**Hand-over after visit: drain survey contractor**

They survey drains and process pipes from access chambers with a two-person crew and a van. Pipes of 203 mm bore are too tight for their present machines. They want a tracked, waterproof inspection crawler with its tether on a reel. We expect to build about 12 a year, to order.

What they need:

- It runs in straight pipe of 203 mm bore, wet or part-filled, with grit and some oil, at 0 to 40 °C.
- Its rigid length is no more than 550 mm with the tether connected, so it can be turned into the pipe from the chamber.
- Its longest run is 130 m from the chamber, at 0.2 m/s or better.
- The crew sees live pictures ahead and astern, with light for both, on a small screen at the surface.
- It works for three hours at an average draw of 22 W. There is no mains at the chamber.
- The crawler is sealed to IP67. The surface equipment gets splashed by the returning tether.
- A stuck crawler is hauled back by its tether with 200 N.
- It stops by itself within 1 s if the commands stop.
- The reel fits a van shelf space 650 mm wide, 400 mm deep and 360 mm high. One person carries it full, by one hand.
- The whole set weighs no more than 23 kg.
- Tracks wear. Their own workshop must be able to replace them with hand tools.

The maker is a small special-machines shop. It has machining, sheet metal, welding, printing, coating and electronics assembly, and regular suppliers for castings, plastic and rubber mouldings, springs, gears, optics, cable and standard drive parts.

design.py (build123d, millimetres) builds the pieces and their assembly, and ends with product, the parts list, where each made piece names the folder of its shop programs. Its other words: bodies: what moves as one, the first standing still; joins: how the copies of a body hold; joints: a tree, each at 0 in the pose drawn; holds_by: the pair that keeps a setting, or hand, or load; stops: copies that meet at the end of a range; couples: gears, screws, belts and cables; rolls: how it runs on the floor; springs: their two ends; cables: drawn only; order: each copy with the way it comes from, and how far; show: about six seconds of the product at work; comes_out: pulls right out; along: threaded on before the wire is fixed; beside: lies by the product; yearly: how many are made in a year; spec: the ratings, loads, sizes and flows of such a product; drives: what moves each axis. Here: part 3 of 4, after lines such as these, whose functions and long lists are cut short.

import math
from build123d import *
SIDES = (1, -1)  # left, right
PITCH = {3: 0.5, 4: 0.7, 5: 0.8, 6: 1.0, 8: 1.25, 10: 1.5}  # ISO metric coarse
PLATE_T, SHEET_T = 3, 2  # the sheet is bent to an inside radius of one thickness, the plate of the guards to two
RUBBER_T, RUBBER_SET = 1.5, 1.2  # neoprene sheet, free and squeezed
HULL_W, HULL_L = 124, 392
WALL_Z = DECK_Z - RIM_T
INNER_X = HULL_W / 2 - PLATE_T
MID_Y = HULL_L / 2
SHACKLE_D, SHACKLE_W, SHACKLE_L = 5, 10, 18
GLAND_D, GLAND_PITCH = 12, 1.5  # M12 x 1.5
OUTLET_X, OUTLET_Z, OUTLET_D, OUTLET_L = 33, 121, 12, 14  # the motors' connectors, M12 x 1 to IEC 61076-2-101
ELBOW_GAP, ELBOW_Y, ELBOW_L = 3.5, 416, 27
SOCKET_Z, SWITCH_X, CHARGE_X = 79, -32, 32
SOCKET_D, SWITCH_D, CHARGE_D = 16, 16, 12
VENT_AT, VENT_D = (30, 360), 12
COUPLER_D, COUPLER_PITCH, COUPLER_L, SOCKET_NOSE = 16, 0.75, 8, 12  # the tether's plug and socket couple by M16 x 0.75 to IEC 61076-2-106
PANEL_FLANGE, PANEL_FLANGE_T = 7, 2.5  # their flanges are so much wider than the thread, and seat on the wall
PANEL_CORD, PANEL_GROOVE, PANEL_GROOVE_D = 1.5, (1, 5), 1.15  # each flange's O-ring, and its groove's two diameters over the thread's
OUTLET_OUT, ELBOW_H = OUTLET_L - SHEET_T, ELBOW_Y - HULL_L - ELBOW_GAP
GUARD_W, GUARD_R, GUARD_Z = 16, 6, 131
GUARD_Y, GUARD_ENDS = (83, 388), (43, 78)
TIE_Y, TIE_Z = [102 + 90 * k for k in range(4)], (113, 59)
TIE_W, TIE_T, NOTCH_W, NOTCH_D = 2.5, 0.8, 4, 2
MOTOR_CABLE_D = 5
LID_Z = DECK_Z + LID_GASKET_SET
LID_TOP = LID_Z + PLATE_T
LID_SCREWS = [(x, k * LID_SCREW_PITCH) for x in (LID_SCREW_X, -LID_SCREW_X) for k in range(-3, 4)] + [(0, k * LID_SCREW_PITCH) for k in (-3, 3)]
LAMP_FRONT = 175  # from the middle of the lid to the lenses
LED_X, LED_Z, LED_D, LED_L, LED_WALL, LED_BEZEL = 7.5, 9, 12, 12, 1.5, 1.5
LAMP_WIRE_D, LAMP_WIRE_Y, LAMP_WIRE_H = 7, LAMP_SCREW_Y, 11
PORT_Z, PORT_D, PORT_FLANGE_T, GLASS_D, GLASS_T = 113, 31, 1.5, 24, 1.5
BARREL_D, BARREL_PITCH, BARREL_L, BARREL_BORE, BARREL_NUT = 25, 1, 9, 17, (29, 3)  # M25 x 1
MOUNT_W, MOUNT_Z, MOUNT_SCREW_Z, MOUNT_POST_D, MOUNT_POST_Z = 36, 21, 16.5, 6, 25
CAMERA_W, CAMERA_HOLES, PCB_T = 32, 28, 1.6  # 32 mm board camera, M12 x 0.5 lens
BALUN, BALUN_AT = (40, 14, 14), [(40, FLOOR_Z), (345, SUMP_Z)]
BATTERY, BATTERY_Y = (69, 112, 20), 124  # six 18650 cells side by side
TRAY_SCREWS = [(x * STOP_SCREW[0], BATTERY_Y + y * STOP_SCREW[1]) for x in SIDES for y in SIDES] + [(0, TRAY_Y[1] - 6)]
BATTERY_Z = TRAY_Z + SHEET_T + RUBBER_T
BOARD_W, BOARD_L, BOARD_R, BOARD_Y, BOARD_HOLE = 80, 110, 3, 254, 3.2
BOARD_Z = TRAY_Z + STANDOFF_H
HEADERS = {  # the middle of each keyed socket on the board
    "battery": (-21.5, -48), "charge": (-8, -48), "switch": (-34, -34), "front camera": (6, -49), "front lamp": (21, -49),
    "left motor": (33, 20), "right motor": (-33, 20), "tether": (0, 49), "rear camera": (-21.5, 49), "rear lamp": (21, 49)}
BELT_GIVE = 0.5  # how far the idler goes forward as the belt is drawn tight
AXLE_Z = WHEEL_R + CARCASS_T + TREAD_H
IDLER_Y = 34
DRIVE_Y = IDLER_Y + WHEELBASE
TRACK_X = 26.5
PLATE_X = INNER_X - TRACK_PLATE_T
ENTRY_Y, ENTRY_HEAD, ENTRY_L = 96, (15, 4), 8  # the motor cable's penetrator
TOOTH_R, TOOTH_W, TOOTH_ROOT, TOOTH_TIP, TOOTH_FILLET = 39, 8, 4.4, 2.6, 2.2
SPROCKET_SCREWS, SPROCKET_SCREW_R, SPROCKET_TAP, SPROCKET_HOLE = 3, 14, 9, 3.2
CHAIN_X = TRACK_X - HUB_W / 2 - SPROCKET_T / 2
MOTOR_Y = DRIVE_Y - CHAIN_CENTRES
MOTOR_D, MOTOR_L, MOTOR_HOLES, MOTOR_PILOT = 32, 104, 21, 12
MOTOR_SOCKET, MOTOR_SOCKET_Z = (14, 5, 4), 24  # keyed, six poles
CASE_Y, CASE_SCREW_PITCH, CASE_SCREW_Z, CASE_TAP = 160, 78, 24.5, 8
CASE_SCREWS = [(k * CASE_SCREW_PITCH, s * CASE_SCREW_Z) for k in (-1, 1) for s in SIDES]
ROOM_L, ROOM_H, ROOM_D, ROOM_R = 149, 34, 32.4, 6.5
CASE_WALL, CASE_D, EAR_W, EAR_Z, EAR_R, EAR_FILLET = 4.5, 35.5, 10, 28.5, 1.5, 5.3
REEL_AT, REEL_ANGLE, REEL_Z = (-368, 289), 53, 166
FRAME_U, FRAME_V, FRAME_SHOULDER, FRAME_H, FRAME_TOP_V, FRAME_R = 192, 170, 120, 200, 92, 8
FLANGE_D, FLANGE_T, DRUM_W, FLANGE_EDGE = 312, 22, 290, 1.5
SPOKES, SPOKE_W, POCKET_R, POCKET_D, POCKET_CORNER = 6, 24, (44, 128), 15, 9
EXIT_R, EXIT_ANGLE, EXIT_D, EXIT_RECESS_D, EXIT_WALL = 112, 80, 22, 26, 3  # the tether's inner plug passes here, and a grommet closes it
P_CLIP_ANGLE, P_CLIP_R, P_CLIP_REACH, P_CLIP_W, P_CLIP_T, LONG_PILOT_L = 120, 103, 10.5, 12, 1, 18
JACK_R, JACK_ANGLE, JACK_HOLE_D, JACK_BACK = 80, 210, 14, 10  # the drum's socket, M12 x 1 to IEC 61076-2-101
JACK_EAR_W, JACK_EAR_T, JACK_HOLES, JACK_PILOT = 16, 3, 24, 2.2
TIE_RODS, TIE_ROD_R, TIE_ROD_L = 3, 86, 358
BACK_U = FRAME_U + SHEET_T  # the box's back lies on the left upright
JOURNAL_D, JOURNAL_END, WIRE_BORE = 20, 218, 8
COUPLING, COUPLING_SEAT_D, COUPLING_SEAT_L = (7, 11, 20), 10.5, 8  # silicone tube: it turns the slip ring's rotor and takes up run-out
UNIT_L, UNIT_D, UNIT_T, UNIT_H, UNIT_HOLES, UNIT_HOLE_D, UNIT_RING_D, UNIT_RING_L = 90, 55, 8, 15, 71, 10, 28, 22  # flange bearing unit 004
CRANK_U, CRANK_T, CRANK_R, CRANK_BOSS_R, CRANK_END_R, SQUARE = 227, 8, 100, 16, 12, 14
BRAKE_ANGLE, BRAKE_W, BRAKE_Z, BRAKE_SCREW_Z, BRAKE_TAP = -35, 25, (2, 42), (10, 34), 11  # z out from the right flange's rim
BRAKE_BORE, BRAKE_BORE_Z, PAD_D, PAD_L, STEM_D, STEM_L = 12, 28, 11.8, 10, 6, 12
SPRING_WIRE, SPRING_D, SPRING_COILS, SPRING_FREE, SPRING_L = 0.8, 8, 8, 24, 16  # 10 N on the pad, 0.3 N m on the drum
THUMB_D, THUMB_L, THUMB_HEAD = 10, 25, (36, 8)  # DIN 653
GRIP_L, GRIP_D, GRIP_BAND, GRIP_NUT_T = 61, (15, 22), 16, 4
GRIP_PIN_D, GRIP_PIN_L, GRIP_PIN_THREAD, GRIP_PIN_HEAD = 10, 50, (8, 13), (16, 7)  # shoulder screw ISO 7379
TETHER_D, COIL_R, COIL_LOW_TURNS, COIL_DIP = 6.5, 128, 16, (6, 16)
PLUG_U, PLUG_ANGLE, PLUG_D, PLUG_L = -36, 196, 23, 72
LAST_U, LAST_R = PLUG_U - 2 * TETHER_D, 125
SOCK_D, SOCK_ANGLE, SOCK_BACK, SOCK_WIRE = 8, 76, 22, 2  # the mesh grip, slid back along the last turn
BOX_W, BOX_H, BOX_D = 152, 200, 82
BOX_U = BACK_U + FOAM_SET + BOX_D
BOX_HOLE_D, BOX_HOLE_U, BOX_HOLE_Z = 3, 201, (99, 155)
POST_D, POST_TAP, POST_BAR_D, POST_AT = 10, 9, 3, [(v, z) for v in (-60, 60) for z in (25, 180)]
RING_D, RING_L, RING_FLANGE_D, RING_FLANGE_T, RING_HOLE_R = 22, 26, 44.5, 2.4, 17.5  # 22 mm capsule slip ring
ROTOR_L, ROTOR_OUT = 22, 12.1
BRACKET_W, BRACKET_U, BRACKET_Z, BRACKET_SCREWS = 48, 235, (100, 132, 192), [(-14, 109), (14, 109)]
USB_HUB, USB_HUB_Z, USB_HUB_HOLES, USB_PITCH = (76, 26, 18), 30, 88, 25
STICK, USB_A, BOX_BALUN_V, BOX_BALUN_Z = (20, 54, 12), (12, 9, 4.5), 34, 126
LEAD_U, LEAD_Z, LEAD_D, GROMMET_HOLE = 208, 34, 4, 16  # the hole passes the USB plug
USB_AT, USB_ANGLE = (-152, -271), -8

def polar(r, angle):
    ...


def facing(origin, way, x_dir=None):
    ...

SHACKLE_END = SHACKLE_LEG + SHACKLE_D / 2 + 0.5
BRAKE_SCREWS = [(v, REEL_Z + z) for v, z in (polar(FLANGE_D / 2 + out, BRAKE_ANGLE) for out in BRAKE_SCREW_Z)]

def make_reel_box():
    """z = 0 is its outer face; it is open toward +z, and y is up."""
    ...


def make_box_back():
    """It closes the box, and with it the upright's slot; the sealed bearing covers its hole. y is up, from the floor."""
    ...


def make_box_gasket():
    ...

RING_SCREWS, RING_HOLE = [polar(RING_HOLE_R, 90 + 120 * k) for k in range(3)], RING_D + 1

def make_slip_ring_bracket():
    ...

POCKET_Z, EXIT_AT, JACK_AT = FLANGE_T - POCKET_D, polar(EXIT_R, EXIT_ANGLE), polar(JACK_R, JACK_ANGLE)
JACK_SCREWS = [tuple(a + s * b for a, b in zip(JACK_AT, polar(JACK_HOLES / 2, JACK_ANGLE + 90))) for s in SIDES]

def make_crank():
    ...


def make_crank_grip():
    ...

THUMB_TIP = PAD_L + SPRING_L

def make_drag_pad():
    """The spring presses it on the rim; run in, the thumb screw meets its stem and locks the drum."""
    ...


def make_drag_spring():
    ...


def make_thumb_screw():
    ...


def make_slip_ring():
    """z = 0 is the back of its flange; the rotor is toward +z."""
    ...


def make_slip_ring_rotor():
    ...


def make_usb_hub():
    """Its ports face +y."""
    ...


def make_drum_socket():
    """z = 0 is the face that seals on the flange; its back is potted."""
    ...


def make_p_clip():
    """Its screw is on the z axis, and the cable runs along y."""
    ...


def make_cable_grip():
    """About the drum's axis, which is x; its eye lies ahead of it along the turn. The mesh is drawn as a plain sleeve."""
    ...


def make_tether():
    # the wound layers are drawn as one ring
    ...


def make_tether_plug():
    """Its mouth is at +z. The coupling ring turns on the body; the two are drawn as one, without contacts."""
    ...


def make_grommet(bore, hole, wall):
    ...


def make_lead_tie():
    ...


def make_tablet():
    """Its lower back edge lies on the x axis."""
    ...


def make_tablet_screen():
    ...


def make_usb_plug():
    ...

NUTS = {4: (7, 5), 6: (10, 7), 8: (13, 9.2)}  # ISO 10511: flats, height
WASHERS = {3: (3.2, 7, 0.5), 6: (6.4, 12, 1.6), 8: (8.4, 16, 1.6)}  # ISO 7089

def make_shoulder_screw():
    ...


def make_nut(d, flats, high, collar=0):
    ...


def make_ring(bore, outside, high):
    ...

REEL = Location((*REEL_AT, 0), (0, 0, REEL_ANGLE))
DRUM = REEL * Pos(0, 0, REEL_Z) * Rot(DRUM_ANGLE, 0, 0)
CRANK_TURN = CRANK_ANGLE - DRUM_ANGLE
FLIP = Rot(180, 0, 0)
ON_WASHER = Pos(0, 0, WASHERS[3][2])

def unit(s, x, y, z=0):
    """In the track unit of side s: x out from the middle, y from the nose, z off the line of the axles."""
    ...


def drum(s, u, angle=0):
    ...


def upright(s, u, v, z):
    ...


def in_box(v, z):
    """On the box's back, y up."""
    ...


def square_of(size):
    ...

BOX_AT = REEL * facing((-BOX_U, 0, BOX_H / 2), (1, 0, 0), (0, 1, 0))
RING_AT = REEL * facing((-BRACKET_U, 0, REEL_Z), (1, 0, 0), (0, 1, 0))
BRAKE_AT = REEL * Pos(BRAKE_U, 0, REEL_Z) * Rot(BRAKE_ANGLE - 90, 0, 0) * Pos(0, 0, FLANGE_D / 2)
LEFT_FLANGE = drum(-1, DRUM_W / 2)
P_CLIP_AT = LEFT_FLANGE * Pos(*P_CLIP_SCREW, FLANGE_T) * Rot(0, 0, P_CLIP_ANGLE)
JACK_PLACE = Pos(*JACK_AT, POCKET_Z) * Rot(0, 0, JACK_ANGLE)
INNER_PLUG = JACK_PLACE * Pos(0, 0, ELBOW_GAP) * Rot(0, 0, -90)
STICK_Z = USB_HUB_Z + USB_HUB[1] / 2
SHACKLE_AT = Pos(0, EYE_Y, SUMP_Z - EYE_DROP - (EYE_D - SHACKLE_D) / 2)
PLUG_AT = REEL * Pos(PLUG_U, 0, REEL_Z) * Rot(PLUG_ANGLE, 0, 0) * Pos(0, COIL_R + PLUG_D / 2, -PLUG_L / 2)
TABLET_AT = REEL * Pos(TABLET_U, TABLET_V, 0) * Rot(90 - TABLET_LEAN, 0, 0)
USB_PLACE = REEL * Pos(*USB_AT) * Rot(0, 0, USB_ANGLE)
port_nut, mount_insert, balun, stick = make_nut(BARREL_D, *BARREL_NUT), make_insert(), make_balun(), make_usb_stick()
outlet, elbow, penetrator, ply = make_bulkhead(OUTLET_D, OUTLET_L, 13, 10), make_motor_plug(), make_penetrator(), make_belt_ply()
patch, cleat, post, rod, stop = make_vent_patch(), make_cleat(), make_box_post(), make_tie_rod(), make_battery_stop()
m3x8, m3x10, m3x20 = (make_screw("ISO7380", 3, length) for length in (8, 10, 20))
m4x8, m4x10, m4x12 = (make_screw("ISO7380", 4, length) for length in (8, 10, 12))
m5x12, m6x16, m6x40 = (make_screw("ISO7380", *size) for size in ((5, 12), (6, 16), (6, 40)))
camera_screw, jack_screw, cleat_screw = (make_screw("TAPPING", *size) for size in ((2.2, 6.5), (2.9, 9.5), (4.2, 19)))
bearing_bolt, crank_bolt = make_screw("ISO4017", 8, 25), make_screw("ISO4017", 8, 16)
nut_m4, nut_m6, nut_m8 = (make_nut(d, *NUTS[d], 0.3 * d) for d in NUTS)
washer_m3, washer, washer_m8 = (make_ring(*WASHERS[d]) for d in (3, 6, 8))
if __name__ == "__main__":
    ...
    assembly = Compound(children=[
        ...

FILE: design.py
        *[upright(1, FRAME_U, v, z) * m5x12 for v, z in BRAKE_SCREWS],  # Brake screw, thread lock
        BRAKE_AT * make_drag_pad(),  # Drag pad-1
        BRAKE_AT * Pos(0, 0, PAD_L) * make_drag_spring(),  # Drag spring-1
        BRAKE_AT * Pos(0, 0, THUMB_TIP + THUMB_L) * make_thumb_screw(),  # Drag screw-1
        drum(1, CRANK_U, CRANK_TURN) * make_crank(),  # Crank-1
        drum(1, CRANK_U + CRANK_T) * make_ring(8.4, 24, 2),  # Crank washer-1
        drum(1, CRANK_U + CRANK_T + 2) * crank_bolt,  # Crank bolt, thread lock-1
        drum(1, CRANK_U + CRANK_T + GRIP_NUT_T, CRANK_TURN) * Pos(CRANK_R, 0) * make_shoulder_screw(),  # Grip pin, thread lock-1
        drum(1, CRANK_U + CRANK_T, CRANK_TURN) * Pos(CRANK_R, 0) * make_nut(8, NUTS[8][0], GRIP_NUT_T),  # Grip nut-1
        drum(1, CRANK_U + CRANK_T + GRIP_NUT_T + 0.3, CRANK_TURN) * Pos(CRANK_R, 0) * make_crank_grip(),  # Crank grip-1
        drum(1, 0) * make_tether(),  # Tether-1
        PLUG_AT * make_tether_plug(),  # Tether plug-1
        REEL * Pos(LAST_U, 0, REEL_Z) * Rot(-SOCK_BACK, 0, 0) * make_cable_grip(),  # Cable grip-1
        LEFT_FLANGE * Pos(*EXIT_AT, POCKET_Z) * make_grommet(TETHER_D, EXIT_D, EXIT_WALL),  # Tether grommet-1
        LEFT_FLANGE * INNER_PLUG * elbow,  # Tether inner plug-1
        LEFT_FLANGE * JACK_PLACE * make_drum_socket(),  # Drum socket-1
        *[LEFT_FLANGE * Pos(x, y, POCKET_Z + JACK_EAR_T) * jack_screw for x, y in JACK_SCREWS],  # Drum socket screw
        P_CLIP_AT * make_p_clip(),  # P-clip-1
        P_CLIP_AT * Pos(0, 0, 2 * P_CLIP_T) * cleat_screw,  # P-clip screw-1
        REEL * make_slip_ring_bracket(),  # Slip ring bracket-1
        RING_AT * make_slip_ring(),  # Slip ring-1
        RING_AT * make_slip_ring_rotor(),  # Slip ring rotor-1
        drum(-1, JOURNAL_END - COUPLING_SEAT_L) * make_ring(*COUPLING),  # Rotor coupling-1
        in_box(0, USB_HUB_Z) * make_usb_hub(),  # USB hub-1
        *[in_box(s * USB_PITCH, STICK_Z) * stick for s in SIDES],  # Video grabber
        in_box(0, STICK_Z) * stick,  # Serial adapter-1
        *[in_box(s * BOX_BALUN_V, BOX_BALUN_Z) * Rot(0, 0, 90) * balun for s in SIDES],  # Video balun
        *[RING_AT * Pos(x, y, RING_FLANGE_T) * m4x12 for x, y in RING_SCREWS],  # Slip ring screw
        *[RING_AT * Pos(x, y, -PLATE_T) * FLIP * nut_m4 for x, y in RING_SCREWS],  # Lock nut M4
        *[upright(-1, BACK_U + PLATE_T, v, z) * washer_m3 for v, z in BRACKET_SCREWS],  # Washer M3
        *[upright(-1, BACK_U + PLATE_T, v, z) * ON_WASHER * m3x10 for v, z in BRACKET_SCREWS],  # Bracket screw
        *[upright(-1, BACK_U + SHEET_T, s * USB_HUB_HOLES / 2, USB_HUB_Z) * m3x8 for s in SIDES],  # USB hub screw
        *[upright(-1, FRAME_U - PLATE_T, v, z) * FLIP * m4x12 for v, z in POST_AT],  # Post foot screw, thread lock
        *[upright(-1, BOX_U, v, z) * m4x8 for v, z in POST_AT],  # Post screw
        *[upright(-1, BACK_U, v, z) * post for v, z in POST_AT],  # Box post
        in_box(0, 0) * Pos(0, 0, -SHEET_T) * make_box_back(),  # Box back-1
        in_box(0, BOX_H / 2) * make_box_gasket(),  # Box gasket-1
        BOX_AT * make_reel_box(),  # Reel box-1
        *[REEL * facing((-BOX_HOLE_U, SHEET_T - BOX_W / 2, z), (0, 1, 0)) * patch for z in BOX_HOLE_Z],  # Vent patch
        REEL * facing((-LEAD_U, -BOX_W / 2, LEAD_Z), (0, -1, 0)) * make_grommet(LEAD_D, GROMMET_HOLE, SHEET_T),  # Grommet-1
        REEL * facing((-LEAD_U, SHEET_T + 1.5 + TIE_W / 2 - BOX_W / 2, LEAD_Z), (0, -1, 0), (0, 0, 1)) * make_lead_tie(),  # Lead tie-1
        TABLET_AT * make_tablet(),  # Tablet-1
        TABLET_AT * make_tablet_screen(),  # Tablet screen-1
        USB_PLACE * make_usb_plug(),  # USB plug-1
    ])


def copies(name, first, last=None):
    """Name-1 to Name-first, or Name-first to Name-last."""
    return [f"{name}-{n}" for n in (range(first, last + 1) if last else range(1, first + 1))]


def share(name, each, k):
    """The copies of the k-th (from 0) of several like groups."""
    return copies(name, each * k + 1, each * (k + 1))


def made(folder, material, finish, **more):
    return {"folder": folder, "material": material, "finish": finish, **more}


def bought(name, finish="stainless steel", **more):
    return {"bought": name, "finish": finish, **more}


def thread(d, pitch, start, end, male=False):
    return {"male": male, "d": d, "pitch": pitch, "from": list(start), "to": list(end)}


def panel_part(name, finish, grams, d, pitch, length, *more):
    return bought(name, finish, grams=grams, threads=[thread(d, pitch, (0, 0, 0), (0, 0, -length), True), *more])


def put(names, way=None, travel=30, **more):
    step = {"put": [names] if isinstance(names, str) else names, **more}
    return {**step, "from": list(way), "travel": travel} if way else step


def hinge(name, on, moves, place, axis=(1, 0, 0), **more):
    return {"name": name, "type": "hinge", "on": on, "moves": moves, "at": list(place.position), "axis": list(axis), **more}


def cable(d, body, points, place=Location(), finish="black rubber"):
    turn = Location((0, 0, 0), place.orientation)
    return {"d": d, "finish": finish, "through": [[body, list((place * Pos(*at)).position), list((turn * Pos(*way)).position)] for at, way in points]}


UP, DOWN, AFT, FORE, PORT, STARBOARD = (0, 0, 1), (0, 0, -1), (0, 1, 0), (0, -1, 0), (1, 0, 0), (-1, 0, 0)

REEL_U, REEL_V = Vector(polar(1, REEL_ANGLE)), Vector(polar(1, REEL_ANGLE + 90))
NAMES = {1: "left", -1: "right"}
AL_SHEET, AL_BAR, YELLOW = "aluminium 5052-H32", "aluminium 6061-T6", "#c99d1c paint"


def header(name):
    x, y = HEADERS[name]
    return x, BOARD_Y + y, BOARD_Z + PCB_T


def motor_lead(s):
    x, y, z = header(f"{NAMES[s]} motor")
    back = HULL_L - SHEET_T - 10
    return cable(4, "hull", [((x, y, z), UP), ((x, y + 18, z + 18), AFT), ((s * OUTLET_X, back - 20, OUTLET_Z), AFT), ((s * OUTLET_X, back, OUTLET_Z), AFT)])


def motor_cable(s):
    """From its plug round the corner, under the guard and down into the track plate."""
    run_x, run_z, drop_y = HULL_W / 2 + GUARD_W, GUARD_Z - PLATE_T - MOTOR_CABLE_D / 2, GUARD_Y[0] + PLATE_T + MOTOR_CABLE_D / 2
    bend, start = 3.4 * MOTOR_CABLE_D, OUTLET_X + ELBOW_L
    return cable(MOTOR_CABLE_D, "hull", [
        ((s * start, ELBOW_Y, OUTLET_Z), (s, 0, 0)), ((s * (run_x + 3), ELBOW_Y - run_x - 3 + start, OUTLET_Z + 2), (0, -1, 0.1)), ((s * (run_x + 3), GUARD_Y[1] - 4, run_z - 1), FORE),
        *[((s * run_x, y, run_z), FORE) for y in (TIE_Y[-1] - 6, *TIE_Y[2:0:-1], drop_y + bend)],
        ((s * run_x, drop_y, run_z - bend), DOWN), ((s * run_x, drop_y, TIE_Z[1] + 3), DOWN),
        ((s * (INNER_X + 2), ENTRY_Y, AXLE_Z), (-s, 0, 0)), ((s * (PLATE_X - 1), ENTRY_Y, AXLE_Z), (-s, 0, 0))])


def motor_pigtail(s):
    end = MOTOR_Y - MOTOR_L - MOTOR_SOCKET[2]
    return cable(3, "hull", [((s * (PLATE_X - 1), ENTRY_Y, AXLE_Z), (-s, 0, 0)), ((s * (PLATE_X - MOTOR_SOCKET_Z + end - ENTRY_Y), ENTRY_Y, AXLE_Z), (-s, 0, 0)),
                             ((s * (PLATE_X - MOTOR_SOCKET_Z), end, AXLE_Z), AFT)], finish="red plastic")


def to_header(d, name, points, way, finish="black rubber", pin=(0, 0, 0)):
    """A lead that arches down into a socket of the board."""
    x, y, z = Vector(header(name)) + Vector(pin)
    return cable(d, "hull", [*points, ((x, y - 14 * Vector(way).Y, z + 22), way), ((x, y, z + 8), DOWN), ((x, y, z), DOWN)], finish=finish)


CAMERA_BACK = SHEET_T + MOUNT_POST_Z + PCB_T + 4
LAMP_LEAD_Z, LAMP_LOOP = LID_TOP + RUBBER_SET + LED_Z, 35
BATTERY_END = (BATTERY_Y + BATTERY[1] / 2, BATTERY_Z + BATTERY[2] - 4)
LAST_TURN = [((LAST_U, *polar(LAST_R, a)), (0, *polar(1, a + 90))) for a in range(-110, 131, 30)]
BALUN_ENDS = [[(s * BALUN[0] / 2, y, z + SHEET_T + BALUN[2] / 2) for s in SIDES] for y, z in BALUN_AT]
TAIL_Z = FLANGE_T + P_CLIP_T + TETHER_D / 2
ACROSS_SPOKE = [(tuple(Vector(*polar(P_CLIP_R, P_CLIP_ANGLE), TAIL_Z) + Vector(polar(k * SPOKE_W / 2, P_CLIP_ANGLE + 90))), (*polar(1, P_CLIP_ANGLE + 90), 0)) for k in (-1, 1)]
TAIL_BEND = 3.6 * TETHER_D
TAIL_RISE = Vector(*EXIT_AT, POCKET_Z + TAIL_BEND) + Vector(polar(TAIL_BEND, EXIT_ANGLE + 105))
BOOT_END, JACK_LOOP = (INNER_PLUG * Pos(ELBOW_L, 0, ELBOW_H)).position, POCKET_Z - JACK_BACK - JACK_R / 2
RING_BACK, STICK_TOP, STICK_U, BALUN_U = -BRACKET_U - RING_L, STICK_Z + STICK[1], -BACK_U - STICK[2] / 2, -BACK_U - BALUN[2] / 2
PLUG_TAIL = Rot(PLUG_ANGLE, 0, 0) * Pos(PLUG_U, COIL_R + PLUG_D / 2, -PLUG_L / 2)


def lamp_wire(name, way, s, pole):
    """The red or black wire of one LED, down through the lid and round a service loop to its socket."""
    along = lambda y: MID_Y - way[1] * (LAMP_FRONT - y)
    x, y, z = 0.8 * s, LAMP_WIRE_Y + 0.8 * pole, WALL_Z + 1 + 0.8 * pole
    socket_x, socket_y, _ = header(name)
    far = socket_y + LAMP_LOOP * way[1]
    points = [((s * (LED_X - 3), along(LED_L), LAMP_LEAD_Z + 1.5 * pole), way), ((x, along(y), LAMP_LEAD_Z - 4), DOWN), ((x, along(y), LID_Z - 2), DOWN),
              ((x, along(LAMP_WIRE_Y + 8), z), way), ((x, far, z), way), ((socket_x / 2, far + (socket_x / 2 - x) * way[1], z), PORT), ((socket_x - x, far, z), -Vector(way))]
    return to_header(1, name, points, -Vector(way), "red plastic" if pole > 0 else "black plastic", (-1.25 * pole, 0.6 * s, 0))


def track_unit(k, s):
    side, out, inward = NAMES[s], (s, 0, 0), (-s, 0, 0)
    steps = [put(f"{side.title()} track plate-1"), put(f"Sealing washer M12-{k + 1}", out), put(f"Cable penetrator-{k + 1}", out), put(share("Motor screw O-ring", 4, k), inward),
             put([f"Gear motor-{k + 1}", f"Motor shaft-{k + 1}"], inward, 60),  # it is plugged in here, in the open
             put(share("Motor screw, thread lock", 4, k), out),  # left light until the case is on, whose bore centres the motor's pilot on the seal's seat
             {"group": f"{side} case", "steps": [put(f"Motor case-{k + 1}"), put(f"Case O-ring-{k + 1}", out)]},
             put(f"@{side} case", inward, 60), put(share("Case screw, thread lock", len(CASE_SCREWS), k), out),
             put(f"Shaft seal-{k + 1}", inward),  # over a sleeve that covers the shaft's flat
             put(f"Slide strip-{k + 1}", DOWN), put(share("Strip screw, thread lock", 3, k), DOWN),
             {"group": f"{side} sprocket", "steps": [put(f"Motor sprocket-{k + 1}"), put(f"Sprocket set screw, thread lock-{k + 1}", AFT, 8)]}, put(f"@{side} sprocket", inward)]
    for n in (2 * k + 1, 2 * k + 2):
        rings = [[f"Wheel bearing inner ring-{b}", f"Wheel bearing outer ring-{b}"] for b in (2 * n - 1, 2 * n)]
        wheel = [put(f"Track wheel-{n}"), put(rings[0], out), put(rings[1], inward), put(f"Stub axle-{n}", out, 60), put(f"Circlip-{n}", in_place="opened")]
        if n % 2:
            wheel += [put(f"Wheel sprocket-{k + 1}", inward), put(share("Sprocket screw, thread lock", SPROCKET_SCREWS, k), inward)]
        steps.append({"group": f"wheel {n}", "steps": wheel})
    steps += [{"group": f"{side} belt", "steps": [put(f"Track belt-{k + 1}"), put(share("Belt ply", 2, k), in_place="wound")]},  # they are wound into the mould
              # The endless belt is laid round both wheels while they are loose, and passes their teeth at 230 between centres; the three go on as one, and come off so for a change of belt
              {"group": f"{side} track", "steps": [put(f"@wheel {2 * k + 1}"), put(f"@wheel {2 * k + 2}", FORE), put(f"@{side} belt", in_place="wound")]},
              put(f"@{side} track", inward, 60), put(share("Washer M6", 2, k), out), put(share("Axle bolt, thread lock", 2, k), out),
              put(f"Drive chain-{k + 1}", in_place="wound")]  # laid on open and closed with its connecting link
    return {"group": f"{side} track unit", "steps": steps}


def camera_port(k, inward):
    back = [[0, 30 * inward[1], 0], [0, 0, 60]]
    return [{"group": f"window {k + 1}", "steps": [put(f"Window port-{k + 1}"), put(f"Window-{k + 1}", -Vector(inward)), put(f"Window O-ring-{k + 1}", inward)]},
            put(f"@window {k + 1}", -Vector(inward)), put(f"Port nut, thread lock-{k + 1}", path=back),
            {"group": f"camera {k + 1}", "steps": [put(f"Camera mount-{k + 1}"), put(f"Mount insert-{k + 1}", UP), put(f"Camera-{k + 1}", inward), put(share("Camera screw", 4, k), inward)]},
            put(f"@camera {k + 1}", path=back), put(f"Mount set screw, thread lock-{k + 1}", UP), put(f"Video balun-{k + 1}", UP, 90)]


def drum_end(k, s, flange, hub):
    out = REEL_U * s
    return {"group": f"{NAMES[-s]} drum end", "steps": [
        put(flange), *[put("Hub plate-1", out)] * (s < 0), put(hub, out), put(share("Hub bolt", 3, k), out, 50), put(share("Large washer M6", 3, k + 2), -out),
        put(share("Lock nut M6", 3, k + 2), -out), put(share("Cleat", 3, k), out), put(share("Cleat screw", 6, k), out),
        # The socket's leads are fed out through the hub; later they are spliced to the slip ring's, and their slack goes back into the drum
        *[put(copies("Hub plate screw", 3), out), put("Drum socket-1", out), put(copies("Drum socket screw", 2), out)] * (s < 0)]}


def set_screw_way(s):
    return (drum(s, 0) * Pos(1, 0)).position - drum(s, 0).position


DRUM_COPIES = ["Drum core-1", "Drum flange-1", "Socket flange-1", "Hub plate-1", *copies("Hub plate screw", 3), "Tether grommet-1", *copies("Tie rod", 3),
               *copies("Large washer M6", 12), *copies("Spring washer M6", 6), *copies("Lock nut M6", 12),
               "Crank hub-1", "Slip ring hub-1", "Grip nut-1", "Cable grip-1", "Tether inner plug-1", "Drum socket-1", *copies("Drum socket screw", 2), "P-clip-1", "P-clip screw-1",
               *copies("Hub bolt", 6), *copies("Cleat", 6), *copies("Cleat screw", 12), *copies("Reel bearing insert", 2), *copies("Insert set screw", 2), "Crank-1",
               "Crank washer-1", "Crank bolt, thread lock-1", "Grip pin, thread lock-1", "Tether-1", "Tether plug-1", "Slip ring rotor-1", "Rotor coupling-1"]
TAIL_FITTINGS = [("Tether socket-1", "Panel O-ring M16-1", FORE), ("Power switch-1", "Panel O-ring M16-2", FORE), ("Charge socket-1", "Panel O-ring M12-3", FORE),
                 *[(f"Motor socket-{n}", f"Panel O-ring M12-{n}", AFT) for n in (1, 2)]]
TENSION = (-BELT_GIVE, CASE_Y - ROOM_L / 2 - CASE_WALL - TOOTH_R - IDLER_Y)
PAD_LIFT = SPRING_L - STEM_L
DRAG = (-360 * PAD_LIFT / PITCH[THUMB_D], 360 * (BRAKE_Z[1] - THUMB_TIP) / PITCH[THUMB_D])  # from locked to right out; the drum runs free from halfway
BRAKE_WAY = (0, *polar(1, BRAKE_ANGLE))
BRAKE_OUT = (Rot(0, 0, REEL_ANGLE) * Pos(BRAKE_WAY)).position
MOTOR = "32 mm right-angle planetary gear motor, brushed 24 V 12 W, 100:1, 80 rpm, 0.7 N m, with Hall encoder and suppression capacitors"
WHEEL_BEARING, REEL_BEARING = "BEARING 6801", "stainless two-bolt flange ball bearing unit 004, 20 mm bore, sealed"
TETHER = "aramid-reinforced Category 6 reeling cable 6.5 mm, PUR, working load 400 N, 152 m, with overmoulded 8-pole plug M16 x 0.75, IP68"
ELBOW_THREAD = thread(OUTLET_D, 1, (0, 0, 0), (0, 0, OUTLET_OUT - ELBOW_GAP))
SLIP_RING, TABLET_NAME = "capsule slip ring 22 mm, 8 ways, 2 A, gold contacts", "rugged 8 inch tablet, IPX4 or better with its lead plugged in"

product = {
    "name": "Tracked waterproof pipe inspection crawler with tether reel",
    "yearly": 12,  # built to order; the number is an estimate
    "pieces": {
        "Hull belly": made("hull_belly", AL_SHEET, YELLOW),
        "Left hull side": made("left_hull_side", AL_SHEET, YELLOW),
        "Right hull side": made("right_hull_side", AL_SHEET, YELLOW),
        "Hull rim": made("hull_rim", AL_SHEET, YELLOW),
        "Left cable guard": made("left_cable_guard", AL_SHEET, YELLOW),
        "Right cable guard": made("right_cable_guard", AL_SHEET, YELLOW),
        "Tow eye": made("tow_eye", AL_SHEET, YELLOW),
        "Weld boss": made("weld_boss", AL_BAR, YELLOW),
        "Window port": made("window_port", AL_BAR, "black anodised", threads=[thread(BARREL_D, BARREL_PITCH, (0, 0, BARREL_L), (0, 0, 0), True)]),
        "Camera mount": made("camera_mount", "PA12", "black plastic"),
        "Tray": made("tray", AL_SHEET, "aluminium"),
        "Battery stop": made("battery_stop", AL_SHEET, "aluminium"),
        "Controller board": made("controller_board", "FR4", "green"),
        "Battery pad": made("battery_pad", "rubber CR", "black rubber"),
        "Lid gasket": made("lid_gasket", "rubber CR", "black rubber"),
        "Lid": made("lid", AL_SHEET, YELLOW),
        "Lamp gasket": made("lamp_gasket", "rubber CR", "black rubber"),
        "Lamp block": made("lamp_block", AL_BAR, "black anodised"),
        "Left track plate": made("left_track_plate", AL_BAR, YELLOW),
        "Right track plate": made("right_track_plate", AL_BAR, YELLOW),
        "Motor case": made("motor_case", AL_BAR, "black anodised"),
        "Cross tie": made("cross_tie", AL_BAR, "black anodised"),
        "Slide strip": made("slide_strip", "HDPE", "black plastic"),
        "Stub axle": made("stub_axle", "stainless steel 303", "stainless steel"),
        "Track wheel": made("track_wheel", "acetal (POM)", "black plastic"),
        "Motor sprocket": made("motor_sprocket", "stainless steel 303", "stainless steel"),
        "Wheel sprocket": made("wheel_sprocket", "stainless steel 304", "stainless steel"),
        "Track belt": made("track_belt", "rubber CR", "black rubber"),
        "Reel frame": made("reel_frame", AL_SHEET, YELLOW),
        "Reel arm": made("reel_arm", "mild steel S235", "black paint"),
        "Drum core": made("drum_core", AL_BAR, "aluminium"),
        "Drum flange": made("drum_flange", "HDPE", "#262629 plastic"),
        "Socket flange": made("socket_flange", "HDPE", "#262629 plastic"),
        "Hub plate": made("hub_plate", AL_SHEET, YELLOW),
        "Crank hub": made("crank_hub", AL_BAR, "aluminium"),
        "Slip ring hub": made("slip_ring_hub", AL_BAR, "aluminium"),
        "Cleat": made("cleat", "acetal (POM)", "black plastic"),
        "Brake block": made("brake_block", AL_BAR, "aluminium"),
        "Drag pad": made("drag_pad", "acetal (POM)", "black plastic"),
        "Drag spring": made("drag_spring", "stainless steel 304", "stainless steel"),
        "Crank": made("crank", AL_SHEET, "#303033 paint", threads=[thread(8, PITCH[8], (CRANK_R, 0, 0), (CRANK_R, 0, CRANK_T))]),
        "Crank grip": made("crank_grip", "acetal (POM)", "black plastic"),
        "Slip ring bracket": made("slip_ring_bracket", AL_SHEET, "aluminium"),
        "Box post": made("box_post", AL_BAR, "aluminium"),
        "Box back": made("box_back", AL_SHEET, YELLOW),
        "Box gasket": made("box_gasket", "foam", "black rubber"),  # closed-cell EPDM, self-adhesive
        "Reel box": made("reel_box", AL_SHEET, YELLOW),

        "Gear motor": bought(MOTOR, "zinc steel", grams=275, threads=[thread(3, PITCH[3], (*at.position,), (at.position.X, at.position.Y, -7)) for at in square_of(MOTOR_HOLES)]),
        "Motor shaft": bought(MOTOR, grams=6),
        "Shaft seal": bought("radial shaft seal 6 x 16 x 5, double lip", "black rubber", material="rubber NBR"),
        "Case O-ring": bought("O-ring 116 x 1.5", "black rubber", material="rubber NBR"),
        "Window": bought("toughened glass disc 24 x 1.5", "clear", material="glass"),
        "Window O-ring": bought("ORING 27x1.5", "black rubber", material="rubber NBR"),
        "Port nut, thread lock": bought("panel nut M25 x 1", material="stainless steel 304", threads=[thread(BARREL_D, BARREL_PITCH, (0, 0, 0), (0, 0, BARREL_NUT[1]))]),
        "Belt ply": bought("endless woven polyester tape 18 x 0.6 x 722, dipped for bonding to rubber", "black fabric", material="fabric"),
        "Motor screw O-ring": bought("ORING 4x1", "black rubber", material="rubber NBR"),
        "Sealing washer M12": bought("nitrile sealing washer M12, 1 mm", "black rubber", material="rubber NBR"),
        **{f"Panel O-ring M{d}": bought(f"ORING {d + PANEL_GROOVE[0]}x{PANEL_CORD}", "black rubber", material="rubber NBR") for d in (OUTLET_D, SOCKET_D)},
        **{f"Bonded seal M{d}": bought(f"bonded seal M{d}, stainless ring with a nitrile lip", "black rubber", material="rubber NBR") for d in (3, 5)},  # ring and lip are drawn as one
        "Wire grommet": bought("rubber sleeve grommet 4 x 7", "black rubber", material="rubber EPDM"),
        "Drive chain": bought("stainless roller chain ANSI 25, 6.35 mm pitch, 42 links", material="stainless steel 304", grams=36),
        "Wheel bearing inner ring": bought(WHEEL_BEARING),  # stainless, with two contact seals; balls and seals are not drawn
        "Wheel bearing outer ring": bought(WHEEL_BEARING),
        "Circlip": bought("stainless circlip DIN 471 12 x 1", material="stainless spring steel 301", flexible=True),
        "Camera": bought("board camera 32 x 32 with M12 lens, composite video 75 ohm, 12 V 1.2 W", "black plastic", grams=14),
        "Video balun": bought("passive video balun, 75 ohm to twisted pair", "black plastic", grams=10),
        "LED lamp": bought("potted LED spot lamp 12 mm with lens, 12 V 1.5 W", "#e6e2c0 plastic", grams=3),
        "Battery": bought("lithium-ion battery pack 6S1P 22.2 V 3 Ah with protection board and thermistor", "blue plastic", grams=310),
        "Battery strap": bought("hook-and-loop strap 16 x 250", "black fabric", material="fabric"),
        "Cable tie": bought("cable tie 2.5 x 100", "black plastic", material="PA6", flexible=True),
        "Lead tie": bought("cable tie 2.5 x 100", "black plastic", material="PA6", flexible=True),
        "Cable penetrator": panel_part("potted cable penetrator M12 x 1.5 for 5 mm cable, IP68", "black anodised", 4, GLAND_D, GLAND_PITCH, ENTRY_L),
        "Motor socket": panel_part("rear-mounted panel connector M12 x 1 with two flats, 8 poles, 2 A, IP68, with leads", "stainless steel", 14, OUTLET_D, 1, OUTLET_L),
        "Socket nut, thread lock": bought("panel nut M12 x 1", material="stainless steel 304", threads=[thread(OUTLET_D, 1, (0, 0, 0), (0, 0, 3))]),
        "Motor plug": bought("right-angle connector M12 x 1, 8 poles, 2 A, IP68, moulded on its cable", "black plastic", grams=16, threads=[ELBOW_THREAD]),
        "Shackle": bought("bow of a stainless D-shackle 5 mm, working load 1 kN", material="stainless steel 316", threads=[thread(SHACKLE_D, PITCH[SHACKLE_D], (-SHACKLE_END, 0, 0), (SHACKLE_D + 1 - SHACKLE_END, 0, 0))]),
        "Shackle pin": bought("screw pin of a stainless D-shackle 5 mm", material="stainless steel 316",
                              threads=[thread(SHACKLE_D, PITCH[SHACKLE_D], (0, 0, -2 * SHACKLE_END), (0, 0, SHACKLE_D + 2 - 2 * SHACKLE_END), True)]),
        "Tether socket": panel_part("sealed stainless panel socket M16 x 0.75 with two flats, 8 poles, IP68", "stainless steel", 24, SOCKET_D, 1, 12,
                                    thread(COUPLER_D, COUPLER_PITCH, (0, 0, SOCKET_NOSE), (0, 0, PANEL_FLANGE_T), True)),
        "Socket cap": bought("sealing screw cap M16 x 0.75, IP68", "black plastic", grams=3, threads=[thread(COUPLER_D, COUPLER_PITCH, (0, 0, 0), (0, 0, COUPLER_L))]),
        "Power switch": panel_part("sealed latching push switch 16 mm with two flats, 36 V 10 A, IP68", "stainless steel", 20, SWITCH_D, 1, 12),
        "Charge socket": panel_part("sealed stainless charging socket M12 x 1 with two flats and cap, 3 poles, 5 A, IP68", "stainless steel", 14, CHARGE_D, 1, 10),
        "Vent plug": panel_part("stainless membrane vent and test plug M12 x 1.5 with two flats, IP68", "stainless steel", 12, VENT_D, GLAND_PITCH, 8),
        "Panel nut M12, thread lock": bought("gland lock nut M12 x 1.5", material="stainless steel 304", threads=[thread(GLAND_D, GLAND_PITCH, (0, 0, 0), (0, 0, 3))]),
        "Panel nut M16, thread lock": bought("panel nut M16 x 1", material="stainless steel 304", threads=[thread(SOCKET_D, 1, (0, 0, 0), (0, 0, 3))]),
        "Reel bearing housing": bought(REEL_BEARING, grams=110),
        "Reel bearing insert": bought(REEL_BEARING, grams=60, threads=[thread(4, PITCH[4], (UNIT_RING_D / 2, 0, UNIT_RING_L - 3), (JOURNAL_D / 2, 0, UNIT_RING_L - 3))]),
        "Slip ring": bought(SLIP_RING, "black plastic", grams=20),
        "Slip ring rotor": bought(SLIP_RING, "black plastic", grams=3),
        "Rotor coupling": bought("silicone tube 7 x 11, 20 long", "white rubber", material="silicone"),
        "Drum socket": bought("two-hole flange connector M12 x 1 with moulded-on gasket, 8 poles, 2 A, IP68, with potted leads", grams=16,
                              threads=[thread(OUTLET_D, 1, (0, 0, OUTLET_OUT), (0, 0, JACK_EAR_T), True)]),
        "P-clip": bought("rubber-lined stainless P-clip for 6 mm cable", grams=4),
        "USB hub": bought("flange-mount USB 2.0 hub, 3 ports, bus powered, 5 V 0.2 W, with lead", "black plastic", grams=30),
        "Video grabber": bought("USB composite video grabber (UVC), 5 V 0.7 W", "black plastic", grams=12),
        "Serial adapter": bought("USB to RS-485 adapter with screw terminals, 5 V 0.2 W", "black plastic", grams=10),
        "Drag screw": bought("knurled thumb screw DIN 653 M10 x 25 with nylon locking patch", material="stainless steel 303", threads=[thread(THUMB_D, PITCH[THUMB_D], (0, 0, 0), (0, 0, -THUMB_L), True)]),
        "Grommet": bought("split sealing grommet 4 x 16 for 2 mm sheet", "black rubber", material="rubber EPDM"),
        "Tether grommet": bought("split sealing grommet 6.5 x 22 for a 3 mm wall", "black rubber", material="rubber NBR"),
        "Vent patch": bought("self-adhesive membrane vent 8 mm on a polyester fleece backing, IP67", "black fabric", material="fabric"),
        "Tether": bought(TETHER, "#161616 plastic", material="TPU", grams=6100),
        # Stowed on the drum. In use the plug is screwed on the tether socket in place of its cap, and the grip is slid up and shackled to the tow eye, which leaves the plug slack
        "Tether plug": bought(TETHER, "#262626 plastic", material="TPU", grams=35, threads=[thread(COUPLER_D, COUPLER_PITCH, (0, 0, PLUG_L), (0, 0, PLUG_L - COUPLER_L))]),
        "Tether inner plug": bought("right-angle connector M12 x 1, 8 poles, 2 A, IP68, moulded on the tether", "black plastic", grams=16, threads=[ELBOW_THREAD]),
        "Cable grip": bought("stainless wire-mesh cable grip with 150 mm offset eye, lace-up, for 6 to 9 mm cable, working load 600 N", material="stainless steel 316", grams=25, flexible=True),
        "Tablet": bought(TABLET_NAME, "#1e1e20 plastic", grams=395),
        "Tablet screen": bought(TABLET_NAME, "#3c4048 plastic", grams=35),
        "USB plug": bought("USB plug, moulded on its lead", "black plastic", grams=5),

        "Camera screw": bought("TAPPING 2.2x6.5"),
        "Mount insert": bought("INSERT M3x5", "brass"),
        "Mount set screw, thread lock": bought("ISO4026 M3x6"),
        "Tray screw, thread lock": bought("ISO7380 M4x8"),
        "Stop screw, thread lock": bought("ISO7380 M4x10"),
        "Post screw": bought("ISO7380 M4x8"),
        "Post foot screw, thread lock": bought("ISO7380 M4x12"),
        "Slip ring screw": bought("ISO7380 M4x12"),
        "USB hub screw": bought("ISO7380 M3x8"),
        "Bracket screw": bought("ISO7380 M3x10"),
        "Board standoff": bought("STANDOFF M3x8"),  # self-clinching; its head and undercut are not drawn
        "Board screw, thread lock": bought("ISO7380 M3x8"),
        "Lid screw": bought("ISO7380 M5x12"),
        "Lamp screw, thread lock": bought("ISO7380 M3x20"),
        "Tab screw, thread lock": bought("ISO4762 M5x8"),
        "Motor screw, thread lock": bought("ISO4762 M3x8", "blackened stainless steel"),
        "Case screw, thread lock": bought("ISO10642 M4x12"),
        "Cross tie screw, thread lock": bought("ISO10642 M4x50"),
        "Strip screw, thread lock": bought("ISO10642 M4x10"),
        "Axle bolt, thread lock": bought("ISO7380 M6x16"),
        "Sprocket screw, thread lock": bought("ISO7380 M3x10"),
        "Sprocket set screw, thread lock": bought("ISO4026 M4x5"),
        **{f"Washer M{d}": bought(f"ISO7089 M{d}") for d in WASHERS},
        "Large washer M6": bought("large washer ISO 7093 M6", material="stainless steel 304"),
        "Spring washer M6": bought("spring washer DIN 127 B M6", material="stainless spring steel 301"),  # keeps the drum clamped as the flanges creep; drawn flat
        **{f"Lock nut M{d}": bought(f"ISO10511 M{d}") for d in NUTS},
        "Arm screw, thread lock": bought("ISO10642 M4x10"),
        "Hub bolt": bought("ISO7380 M6x40"),
        "Bearing bolt": bought("ISO4017 M8x25"),
        "Insert set screw": bought("ISO4026 M4x4"),
        "Brake screw, thread lock": bought("ISO7380 M5x12"),
        "Drum socket screw": bought("TAPPING 2.9x9.5"),
        "P-clip screw": bought("TAPPING 4.2x19"),
        "Hub plate screw": bought("TAPPING 4.2x19"),
        "Tie rod": bought(f"ROD M6x{TIE_ROD_L}"),
        "Cleat screw": bought("TAPPING 4.2x19"),
        "Crank washer": bought("large washer ISO 7093 M8", material="stainless steel 304"),
        "Crank bolt, thread lock": bought("ISO4017 M8x16"),
        "Grip pin, thread lock": bought("shoulder screw ISO 7379 10 x 50, M8", material="stainless steel 304", threads=[thread(8, PITCH[8], (0, 0, 0), (0, 0, -GRIP_PIN_THREAD[1]), True)]),
        "Grip nut": bought("ISO4035 M8"),
    },
    "bodies": {
        "hull": ["Hull belly-1"],
        **{f"{NAMES[s]} drive wheel": [f"Track wheel-{2 * k + 1}", *share("Wheel bearing outer ring", 2, 2 * k), f"Wheel sprocket-{k + 1}", *share("Sprocket screw, thread lock", SPROCKET_SCREWS, k)] for k, s in enumerate(SIDES)},
        **{f"{NAMES[s]} idler": [f"Track wheel-{2 * k + 2}", *share("Wheel bearing outer ring", 2, 2 * k + 1)] for k, s in enumerate(SIDES)},
        **{f"{NAMES[s]} idler axle": [*[f"{name}-{2 * k + 2}" for name in ("Stub axle", "Circlip", "Washer M6", "Axle bolt, thread lock")], *share("Wheel bearing inner ring", 2, 2 * k + 1)] for k, s in enumerate(SIDES)},
        **{f"{NAMES[s]} motor shaft": [f"Motor shaft-{k + 1}", f"Motor sprocket-{k + 1}", f"Sprocket set screw, thread lock-{k + 1}"] for k, s in enumerate(SIDES)},
        "drum": DRUM_COPIES,
        "grip": ["Crank grip-1"],
        "shackle": ["Shackle-1", "Shackle pin-1"],
        "drag pad": ["Drag pad-1"],
        "drag screw": ["Drag screw-1"],
    },
    "joins": [
        # TIG welds
        *[[a, b, "weld"] for a in ("Left hull side-1", "Right hull side-1") for b in ("Hull belly-1", "Hull rim-1")],
        *[["Hull belly-1", b, "weld"] for b in ("Hull rim-1", "Tow eye-1", *copies("Weld boss", len(TRAY_SCREWS)))],
        *[[f"{side} cable guard-1", f"{side} hull side-1", "weld"] for side in ("Left", "Right")],
        *[[f"LED lamp-{n}", f"Lamp block-{(n + 1) // 2}", "glue"] for n in range(1, 5)],  # potted in epoxy
        *[[standoff, "Tray-1", "press"] for standoff in copies("Board standoff", 4)],  # clinched: the sheet flows into their undercut
        ["Battery pad-1", "Tray-1", "glue"],
        *[[strap, "Battery-1", "tie"] for strap in copies("Battery strap", 2)],  # closed by hook and loop, round pack and tray
        *[[tie, f"{side} cable guard-1", "tie"] for k, side in enumerate(("Left", "Right")) for tie in share("Cable tie", 4, k) + share("Cable tie", 2, 4 + k)],
        *[[f"Shaft seal-{n}", f"Motor case-{n}", "press"] for n in (1, 2)],
        *[[f"Wheel bearing outer ring-{n}", f"Track wheel-{(n + 1) // 2}", "press"] for n in range(1, 9)],
        *[[f"Window-{n}", f"Window port-{n}", "glue"] for n in (1, 2)],  # bedded in epoxy
        *[[f"Mount insert-{n}", f"Camera mount-{n}", "press"] for n in (1, 2)],
        *[[f"Track belt-{(n + 1) // 2}", f"Belt ply-{n}", "overmould"] for n in range(1, 5)],
        *[[balun, "Hull belly-1", "glue"] for balun in copies("Video balun", 2)],  # on double-sided tape
        *[[module, "Box back-1", "glue"] for module in (*copies("Video balun", 3, 4), *copies("Video grabber", 2), "Serial adapter-1")],  # on double-sided tape
        ["Box gasket-1", "Box back-1", "glue"], *[[patch, "Reel box-1", "glue"] for patch in copies("Vent patch", 2)],  # self-adhesive
        *[["Rotor coupling-1", other, "press"] for other in ("Slip ring hub-1", "Slip ring rotor-1")],
        ["Cable grip-1", "Tether-1", "tie"],  # laced round the last turn
    ],
    "joints": [
        *[hinge(f"{NAMES[s]} track", "hull", f"{NAMES[s]} drive wheel", unit(s, TRACK_X, DRIVE_Y)) for s in SIDES],
        # Set after the chain, and clamped by the axle bolt. Forward it ends with the belt taut; the rest of the slot takes up a belt that has grown
        *[{"name": f"{NAMES[s]} tension", "type": "slide", "on": "hull", "moves": f"{NAMES[s]} idler axle", "at": [s * PLATE_X, IDLER_Y, AXLE_Z], "axis": list(AFT), "range": list(TENSION),
           "holds_by": [f"Stub axle-{2 * k + 2}", f"{NAMES[s].title()} track plate-1"]} for k, s in enumerate(SIDES)],
        *[hinge(f"{NAMES[s]} idler", f"{NAMES[s]} idler axle", f"{NAMES[s]} idler", unit(s, TRACK_X, IDLER_Y)) for s in SIDES],
        *[hinge(f"{NAMES[s]} motor", "hull", f"{NAMES[s]} motor shaft", unit(s, CHAIN_X, MOTOR_Y)) for s in SIDES],
        hinge("reel", "hull", "drum", DRUM, REEL_U, holds_by=["Drag pad-1", "Drum flange-1"]),
        hinge("grip", "drum", "grip", drum(1, CRANK_U + CRANK_T + GRIP_L / 2, CRANK_TURN) * Pos(CRANK_R, 0), REEL_U),
        hinge("shackle", "hull", "shackle", SHACKLE_AT, slack=True),
        {"name": "drag pad", "type": "slide", "on": "hull", "moves": "drag pad", "at": list(BRAKE_AT.position), "axis": list(BRAKE_OUT), "range": [0, PAD_LIFT]},
        {"name": "drag", "type": "screw", "on": "hull", "moves": "drag screw", "at": list(BRAKE_AT.position), "axis": list(BRAKE_OUT), "pitch": PITCH[THUMB_D], "range": list(DRAG),
         "comes_out": True, "holds_by": ["Drag screw-1", "Brake block-1"]},
    ],
    "stops": [
        *[{"joint": f"{NAMES[s]} tension", "at": at, "between": pair} for k, s in enumerate(SIDES) for at, pair in zip(TENSION, (
            [f"Track wheel-{2 * k + 2}", f"Track belt-{k + 1}"], [f"Track wheel-{2 * k + 2}", f"Motor case-{k + 1}"]))],
        {"joint": "drag pad", "at": 0, "between": ["Drag pad-1", "Drum flange-1"]},
        {"joint": "drag pad", "at": PAD_LIFT, "between": ["Drag pad-1", "Drag screw-1"]},
        {"joint": "drag", "at": DRAG[0], "between": ["Drag screw-1", "Drag pad-1"]},
    ],
    "springs": [{"copy": "Drag spring-1", "from": ["drag pad", list((BRAKE_AT * Pos(0, 0, PAD_L)).position)], "to": ["drag screw", list((BRAKE_AT * Pos(0, 0, THUMB_TIP)).position)]}],
    "couples": [
        *[{"follows": f"{NAMES[s]} motor", "drive": f"{NAMES[s]} track", "between": [f"Motor sprocket-{k + 1}", f"Wheel sprocket-{k + 1}"], "belt": f"Drive chain-{k + 1}"} for k, s in enumerate(SIDES)],
        *[{"follows": f"{NAMES[s]} idler", "drive": f"{NAMES[s]} track", "between": [f"Track wheel-{2 * k + 2}", f"Track wheel-{2 * k + 1}"], "belt": f"Track belt-{k + 1}"} for k, s in enumerate(SIDES)],
    ],
    # At the wheel, through 21:21 and less seal and chain: 74 rpm on 22.2 V is 0.28 m/s, and the bridges' 1.25 A limit sets the peak
    "drives": [{"joint": f"{NAMES[s]} track", "by": [f"Gear motor-{k + 1}", f"Motor shaft-{k + 1}"], "rated": 0.65, "peak": 1.1, "speed": 444, "brake": False} for k, s in enumerate(SIDES)],
    "rolls": {"along": list(FORE), "wheels": [[f"{NAMES[s]} track", f"Track wheel-{2 * k + 1}"] for k, s in enumerate(SIDES)]},
    "beside": ["Tablet-1", "Tablet screen-1"],
    # Rails
    #   22.2 V (25.2 V full), 4 A fuse: battery, through the power switch, which cuts everything.
    #   Charging: a 25.2 V 1.5 A charger with thermistor input feeds the pack through a 2 A fuse and a blocking diode. The third pole is the pack's thermistor: it charges from 0 to 45 C only.
    #   12 V, 1 A: converter U3, for two cameras (0.2 A) and four lamps (0.5 A).
    #   5 V, 1 A: converter U4, for the controller, the RS-485 transceiver and two encoders (0.1 A).
    #   5 V, 0.4 A in the reel's box: from the tablet's USB lead, for the hub, two video grabbers and the serial adapter.
    # Loads and inputs
    #   Left and right motor: H-bridges U1 and U2 (3.6 A, limited to 1.25 A), by the M12 connectors and the motor cables, which also carry each Hall encoder to the controller U5.
    #   Front and rear lamps: switches Q2 and Q3, by two wires an LED through the lid. Cameras: a two-core lead each for 12 V.
    #   Video: from each camera through a balun to the board and the tether socket, and in the reel's box through a second balun to its grabber.
    #   Tether: commands on RS-485 (U6), front video, rear video and ground, a pair each. R18 and R19 hold the idle command pair at 250 mV (230 at the reel).
    #   There is no brake; both bridges short their motor 0.5 s after the last command.
    # A lead of several cores is drawn as one cable
    # The slip ring's eight wires run through the hub and the closed drum to the potted back of the drum socket, on which the tether's inner plug is screwed
    "cables": [
        *[motor_lead(s) for s in SIDES],
        *[motor_cable(s) for s in SIDES],
        *[motor_pigtail(s) for s in SIDES],
        *[to_header(2, "battery", [((HEADERS["battery"][0] + x, *BATTERY_END), (0, 1, 1))], AFT, finish, (x, 0, 0)) for x, finish in ((-4, "red plastic"), (0, "black plastic"), (4, "white plastic"))],
        to_header(3, "switch", [((SWITCH_X, HULL_L - 24, SOCKET_Z), FORE), ((SWITCH_X - 8, 345, 100), (0, -1, 1.5)), ((SWITCH_X - 12, 310, 114), FORE), ((SWITCH_X - 12, 270, 118), FORE)], FORE, "red plastic"),
        to_header(3, "charge", [((CHARGE_X, HULL_L - 14, SOCKET_Z), FORE), ((CHARGE_X + 12, 345, 92), (0.3, -1, 0.6)), ((50, 310, 102), FORE), ((50, 268, 116), (0, -1, 0.3)),
                                ((25, 246, 126), (-1, -0.3, 0.1))], FORE, "red plastic"),
        to_header(4, "tether", [((0, HULL_L - 16, SOCKET_Z), FORE), ((-8, 345, 96), (-0.2, -1, 2)), ((-6, 333, 119), (0.2, -1, 2))], FORE),
        to_header(2, "front camera", [((3, CAMERA_BACK, PORT_Z), AFT), ((0, 64, 127), AFT)], AFT, "red plastic", (-2.5, 0, 0)),
        cable(2, "hull", [((-2, CAMERA_BACK, PORT_Z), AFT), ((-11, 41, PORT_Z), STARBOARD), ((-22, 41, PORT_Z), STARBOARD), ((-30, 40, 105), DOWN), (BALUN_ENDS[0][1], PORT)]),
        to_header(2, "front camera", [(BALUN_ENDS[0][0], PORT), ((30, 40, 107), UP), ((22, 46, 122), (-1, 0.7, 0.4)), ((8, 70, 127), AFT)], AFT, pin=(2.5, 0, 0)),
        to_header(2, "rear camera", [((-3, HULL_L - CAMERA_BACK, PORT_Z), FORE)], FORE, "red plastic", (-2.5, 0, 0)),
        cable(2, "hull", [((2, HULL_L - CAMERA_BACK, PORT_Z), FORE), ((14, 348, 108), (1, -0.3, -0.7)), ((29, 345, 81), DOWN), (BALUN_ENDS[1][0], STARBOARD)]),
        to_header(2, "rear camera", [(BALUN_ENDS[1][1], STARBOARD), ((-29, 343, 81), UP), ((-22, 335, 112), (0.1, -0.4, 1))], FORE, pin=(2.5, 0, 0)),
        *[lamp_wire(name, end, s, pole) for name, end in (("front lamp", AFT), ("rear lamp", FORE)) for s in SIDES for pole in SIDES],
        cable(TETHER_D, "drum", [*LAST_TURN, (PLUG_TAIL.position, (0, *polar(1, PLUG_ANGLE + 90)))], REEL * Pos(0, 0, REEL_Z)),
        cable(TETHER_D, "drum", [((*EXIT_AT, -0.5), UP), ((*EXIT_AT, POCKET_Z), UP), (TAIL_RISE, (*polar(1, EXIT_ANGLE + 105), 0)), *ACROSS_SPOKE,
                                 (BOOT_END, (*polar(1, JACK_ANGLE + 90), 0))], LEFT_FLANGE),
        cable(3.5, "drum", [((0, 0, BRACKET_U - ROTOR_OUT - DRUM_W / 2), DOWN), ((0, 0, POCKET_Z - JACK_BACK), DOWN),
                            ((*polar(JACK_R / 2, JACK_ANGLE), JACK_LOOP), (*polar(1, JACK_ANGLE), 0)), ((*JACK_AT, POCKET_Z - JACK_BACK), UP)], LEFT_FLANGE),
        cable(2, "hull", [((RING_BACK, 0, REEL_Z), STARBOARD), ((RING_BACK - 10, 0, REEL_Z - 10), DOWN), ((STICK_U - 22, 0, STICK_TOP + 14), (1, 0, -0.5)), ((STICK_U - 6, 0, STICK_TOP - 6), (0.5, 0, -1))], REEL),

        *[cable(2, "hull", [((RING_BACK, 3 * s, REEL_Z), STARBOARD), ((RING_BACK - 10, 13 * s, REEL_Z), (0, s, 0)), ((RING_BACK, s * BOX_BALUN_V, REEL_Z - 4), PORT),
                            ((BALUN_U - 14, s * BOX_BALUN_V, REEL_Z - 10), PORT), ((BALUN_U, s * BOX_BALUN_V, BOX_BALUN_Z + BALUN[0] / 2), DOWN)], REEL) for s in SIDES],
        *[cable(3, "hull", [((BALUN_U, s * BOX_BALUN_V, BOX_BALUN_Z - BALUN[0] / 2), DOWN), ((STICK_U, s * (BOX_BALUN_V - 1), STICK_TOP), DOWN)], REEL) for s in SIDES],
        cable(LEAD_D, "hull", [((-LEAD_U, -USB_HUB[0] / 2, LEAD_Z), FORE), ((-LEAD_U, -BOX_W / 2 - 3, LEAD_Z), FORE), ((-LEAD_U - 4, -96, LEAD_Z - 16), (-0.5, 0, -1)), ((-240, -97, LEAD_D / 2), STARBOARD),
                               ((-257, -114, LEAD_D / 2), FORE), ((-255, -174, LEAD_D / 2), (0.1, -1, 0)), ((-237, -238, LEAD_D / 2), (0.7, -1, 0)), ((-197, -263, LEAD_D / 2), (1, -0.3, 0)),
                               ((*USB_AT, 4), (*polar(1, USB_ANGLE), 0))], REEL),
    ],
    "order": [
        put("Hull belly-1"),
        put(copies("Weld boss", len(TRAY_SCREWS)), UP), put("Tow eye-1", DOWN),
        put("Left hull side-1", PORT), put("Right hull side-1", STARBOARD), put("Hull rim-1", UP),
        put("Left cable guard-1", PORT), put("Right cable guard-1", STARBOARD),
        {"group": "vent", "steps": [put("Vent plug-1"), put("Panel O-ring M12-4", UP)]}, put("@vent", DOWN), put("Panel nut M12, thread lock-1", UP, 90),
        *[{"group": f"{fitting.lower()} with ring", "steps": [put(fitting), put(ring, way)]} for fitting, ring, way in TAIL_FITTINGS],
        *[put(f"@{fitting.lower()} with ring", AFT) for fitting, _, _ in TAIL_FITTINGS[:3]],
        put(["Socket nut, thread lock-3", *copies("Panel nut M16, thread lock", 2)], path=[[0, -30, 0], [0, 0, 90]]),
        *[put(f"@{fitting.lower()} with ring", path=[[0, -30, 0], [0, 0, 60]]) for fitting, _, _ in TAIL_FITTINGS[3:]],
        put(copies("Socket nut, thread lock", 2), AFT), put("Socket cap-1", AFT),
        *camera_port(0, AFT), *camera_port(1, FORE),
        {"group": "tray", "steps": [put("Tray-1"), put(copies("Board standoff", 4), DOWN), put("Controller board-1", UP), put(copies("Board screw, thread lock", 4), UP),
                                    put("Battery pad-1", UP), put("Battery-1", UP), put(copies("Battery strap", 2), in_place="tied")]},
        put("@tray", UP, 60), put("Tray screw, thread lock-1", UP, 60), put(copies("Battery stop", 2), UP, 60), put(copies("Stop screw, thread lock", 4), UP, 60),
        track_unit(0, 1), track_unit(1, -1),
        {"group": "tracks", "steps": [put("@left track unit"), put("Cross tie-1", STARBOARD), put(share("Cross tie screw, thread lock", 2, 0), PORT, 60),
                                      put("@right track unit", STARBOARD, 60), put(share("Cross tie screw, thread lock", 2, 1), STARBOARD, 60)]},
        put("@tracks", DOWN, 60), *[put(share("Tab screw, thread lock", 4, k), (s, 0, 0)) for k, s in enumerate(SIDES)],
        put(copies("Motor plug", 2), AFT), put(copies("Cable tie", 12), in_place="tied"),
        put("Shackle-1", DOWN), put("Shackle pin-1", PORT),
        *[{"group": f"lamp {k + 1}", "steps": [put(f"Lamp block-{k + 1}"), put(share("LED lamp", 2, k), way)]} for k, way in enumerate((FORE, AFT))],
        {"group": "lid", "steps": [put("Lid-1"), put(copies("Lamp gasket", 2), UP), put("@lamp 1", UP), put("@lamp 2", UP),
                                   put(copies("Bonded seal M3", 4), UP), put(copies("Lamp screw, thread lock", 4), UP), put(copies("Wire grommet", 2), DOWN)]},
        put("Lid gasket-1", UP), put("@lid", UP), put(copies("Bonded seal M5", len(LID_SCREWS)), UP), put(copies("Lid screw", len(LID_SCREWS)), UP),
        drum_end(0, 1, "Drum flange-1", "Crank hub-1"), drum_end(1, -1, "Socket flange-1", "Slip ring hub-1"),
        {"group": "drum", "steps": [
            put("Drum core-1"), put("@right drum end", REEL_U), put("@left drum end", -REEL_U), put(copies("Tie rod", 3), REEL_U, TIE_ROD_L),
            *[put(share(name, 3, k), REEL_U * s) for k, s in enumerate(SIDES) for name in ("Large washer M6", "Spring washer M6", "Lock nut M6")],
            put(["Tether-1", "Tether plug-1"], in_place="wound"),  # its inner end goes out through the flange first
            put("Tether grommet-1", -REEL_U), put("Tether inner plug-1", -REEL_U), put("P-clip-1", -REEL_U), put("P-clip screw-1", -REEL_U),
            put("Cable grip-1", in_place="tied"), put("Rotor coupling-1", -REEL_U)]},
        {"group": "brake", "steps": [put("Brake block-1"), put("Drag pad-1", -BRAKE_OUT), put("Drag spring-1", BRAKE_OUT, 40), put("Drag screw-1", BRAKE_OUT)]},
        {"group": "handle", "steps": [put("Grip pin, thread lock-1"), put("Crank grip-1", -REEL_U, 80), put("Grip nut-1", -REEL_U)]},
        {"group": "hub", "steps": [put("USB hub-1"), put([*copies("Video grabber", 2), "Serial adapter-1"], UP)]},
        {"group": "slip ring", "steps": [put("Slip ring bracket-1"), put(["Slip ring-1", "Slip ring rotor-1"], REEL_U), put(copies("Slip ring screw", 3), REEL_U),
                                         put(copies("Lock nut M4", 3), -REEL_U)]},
        {"group": "box", "steps": [put("Reel box-1"), put(copies("Vent patch", 2), REEL_V)]},
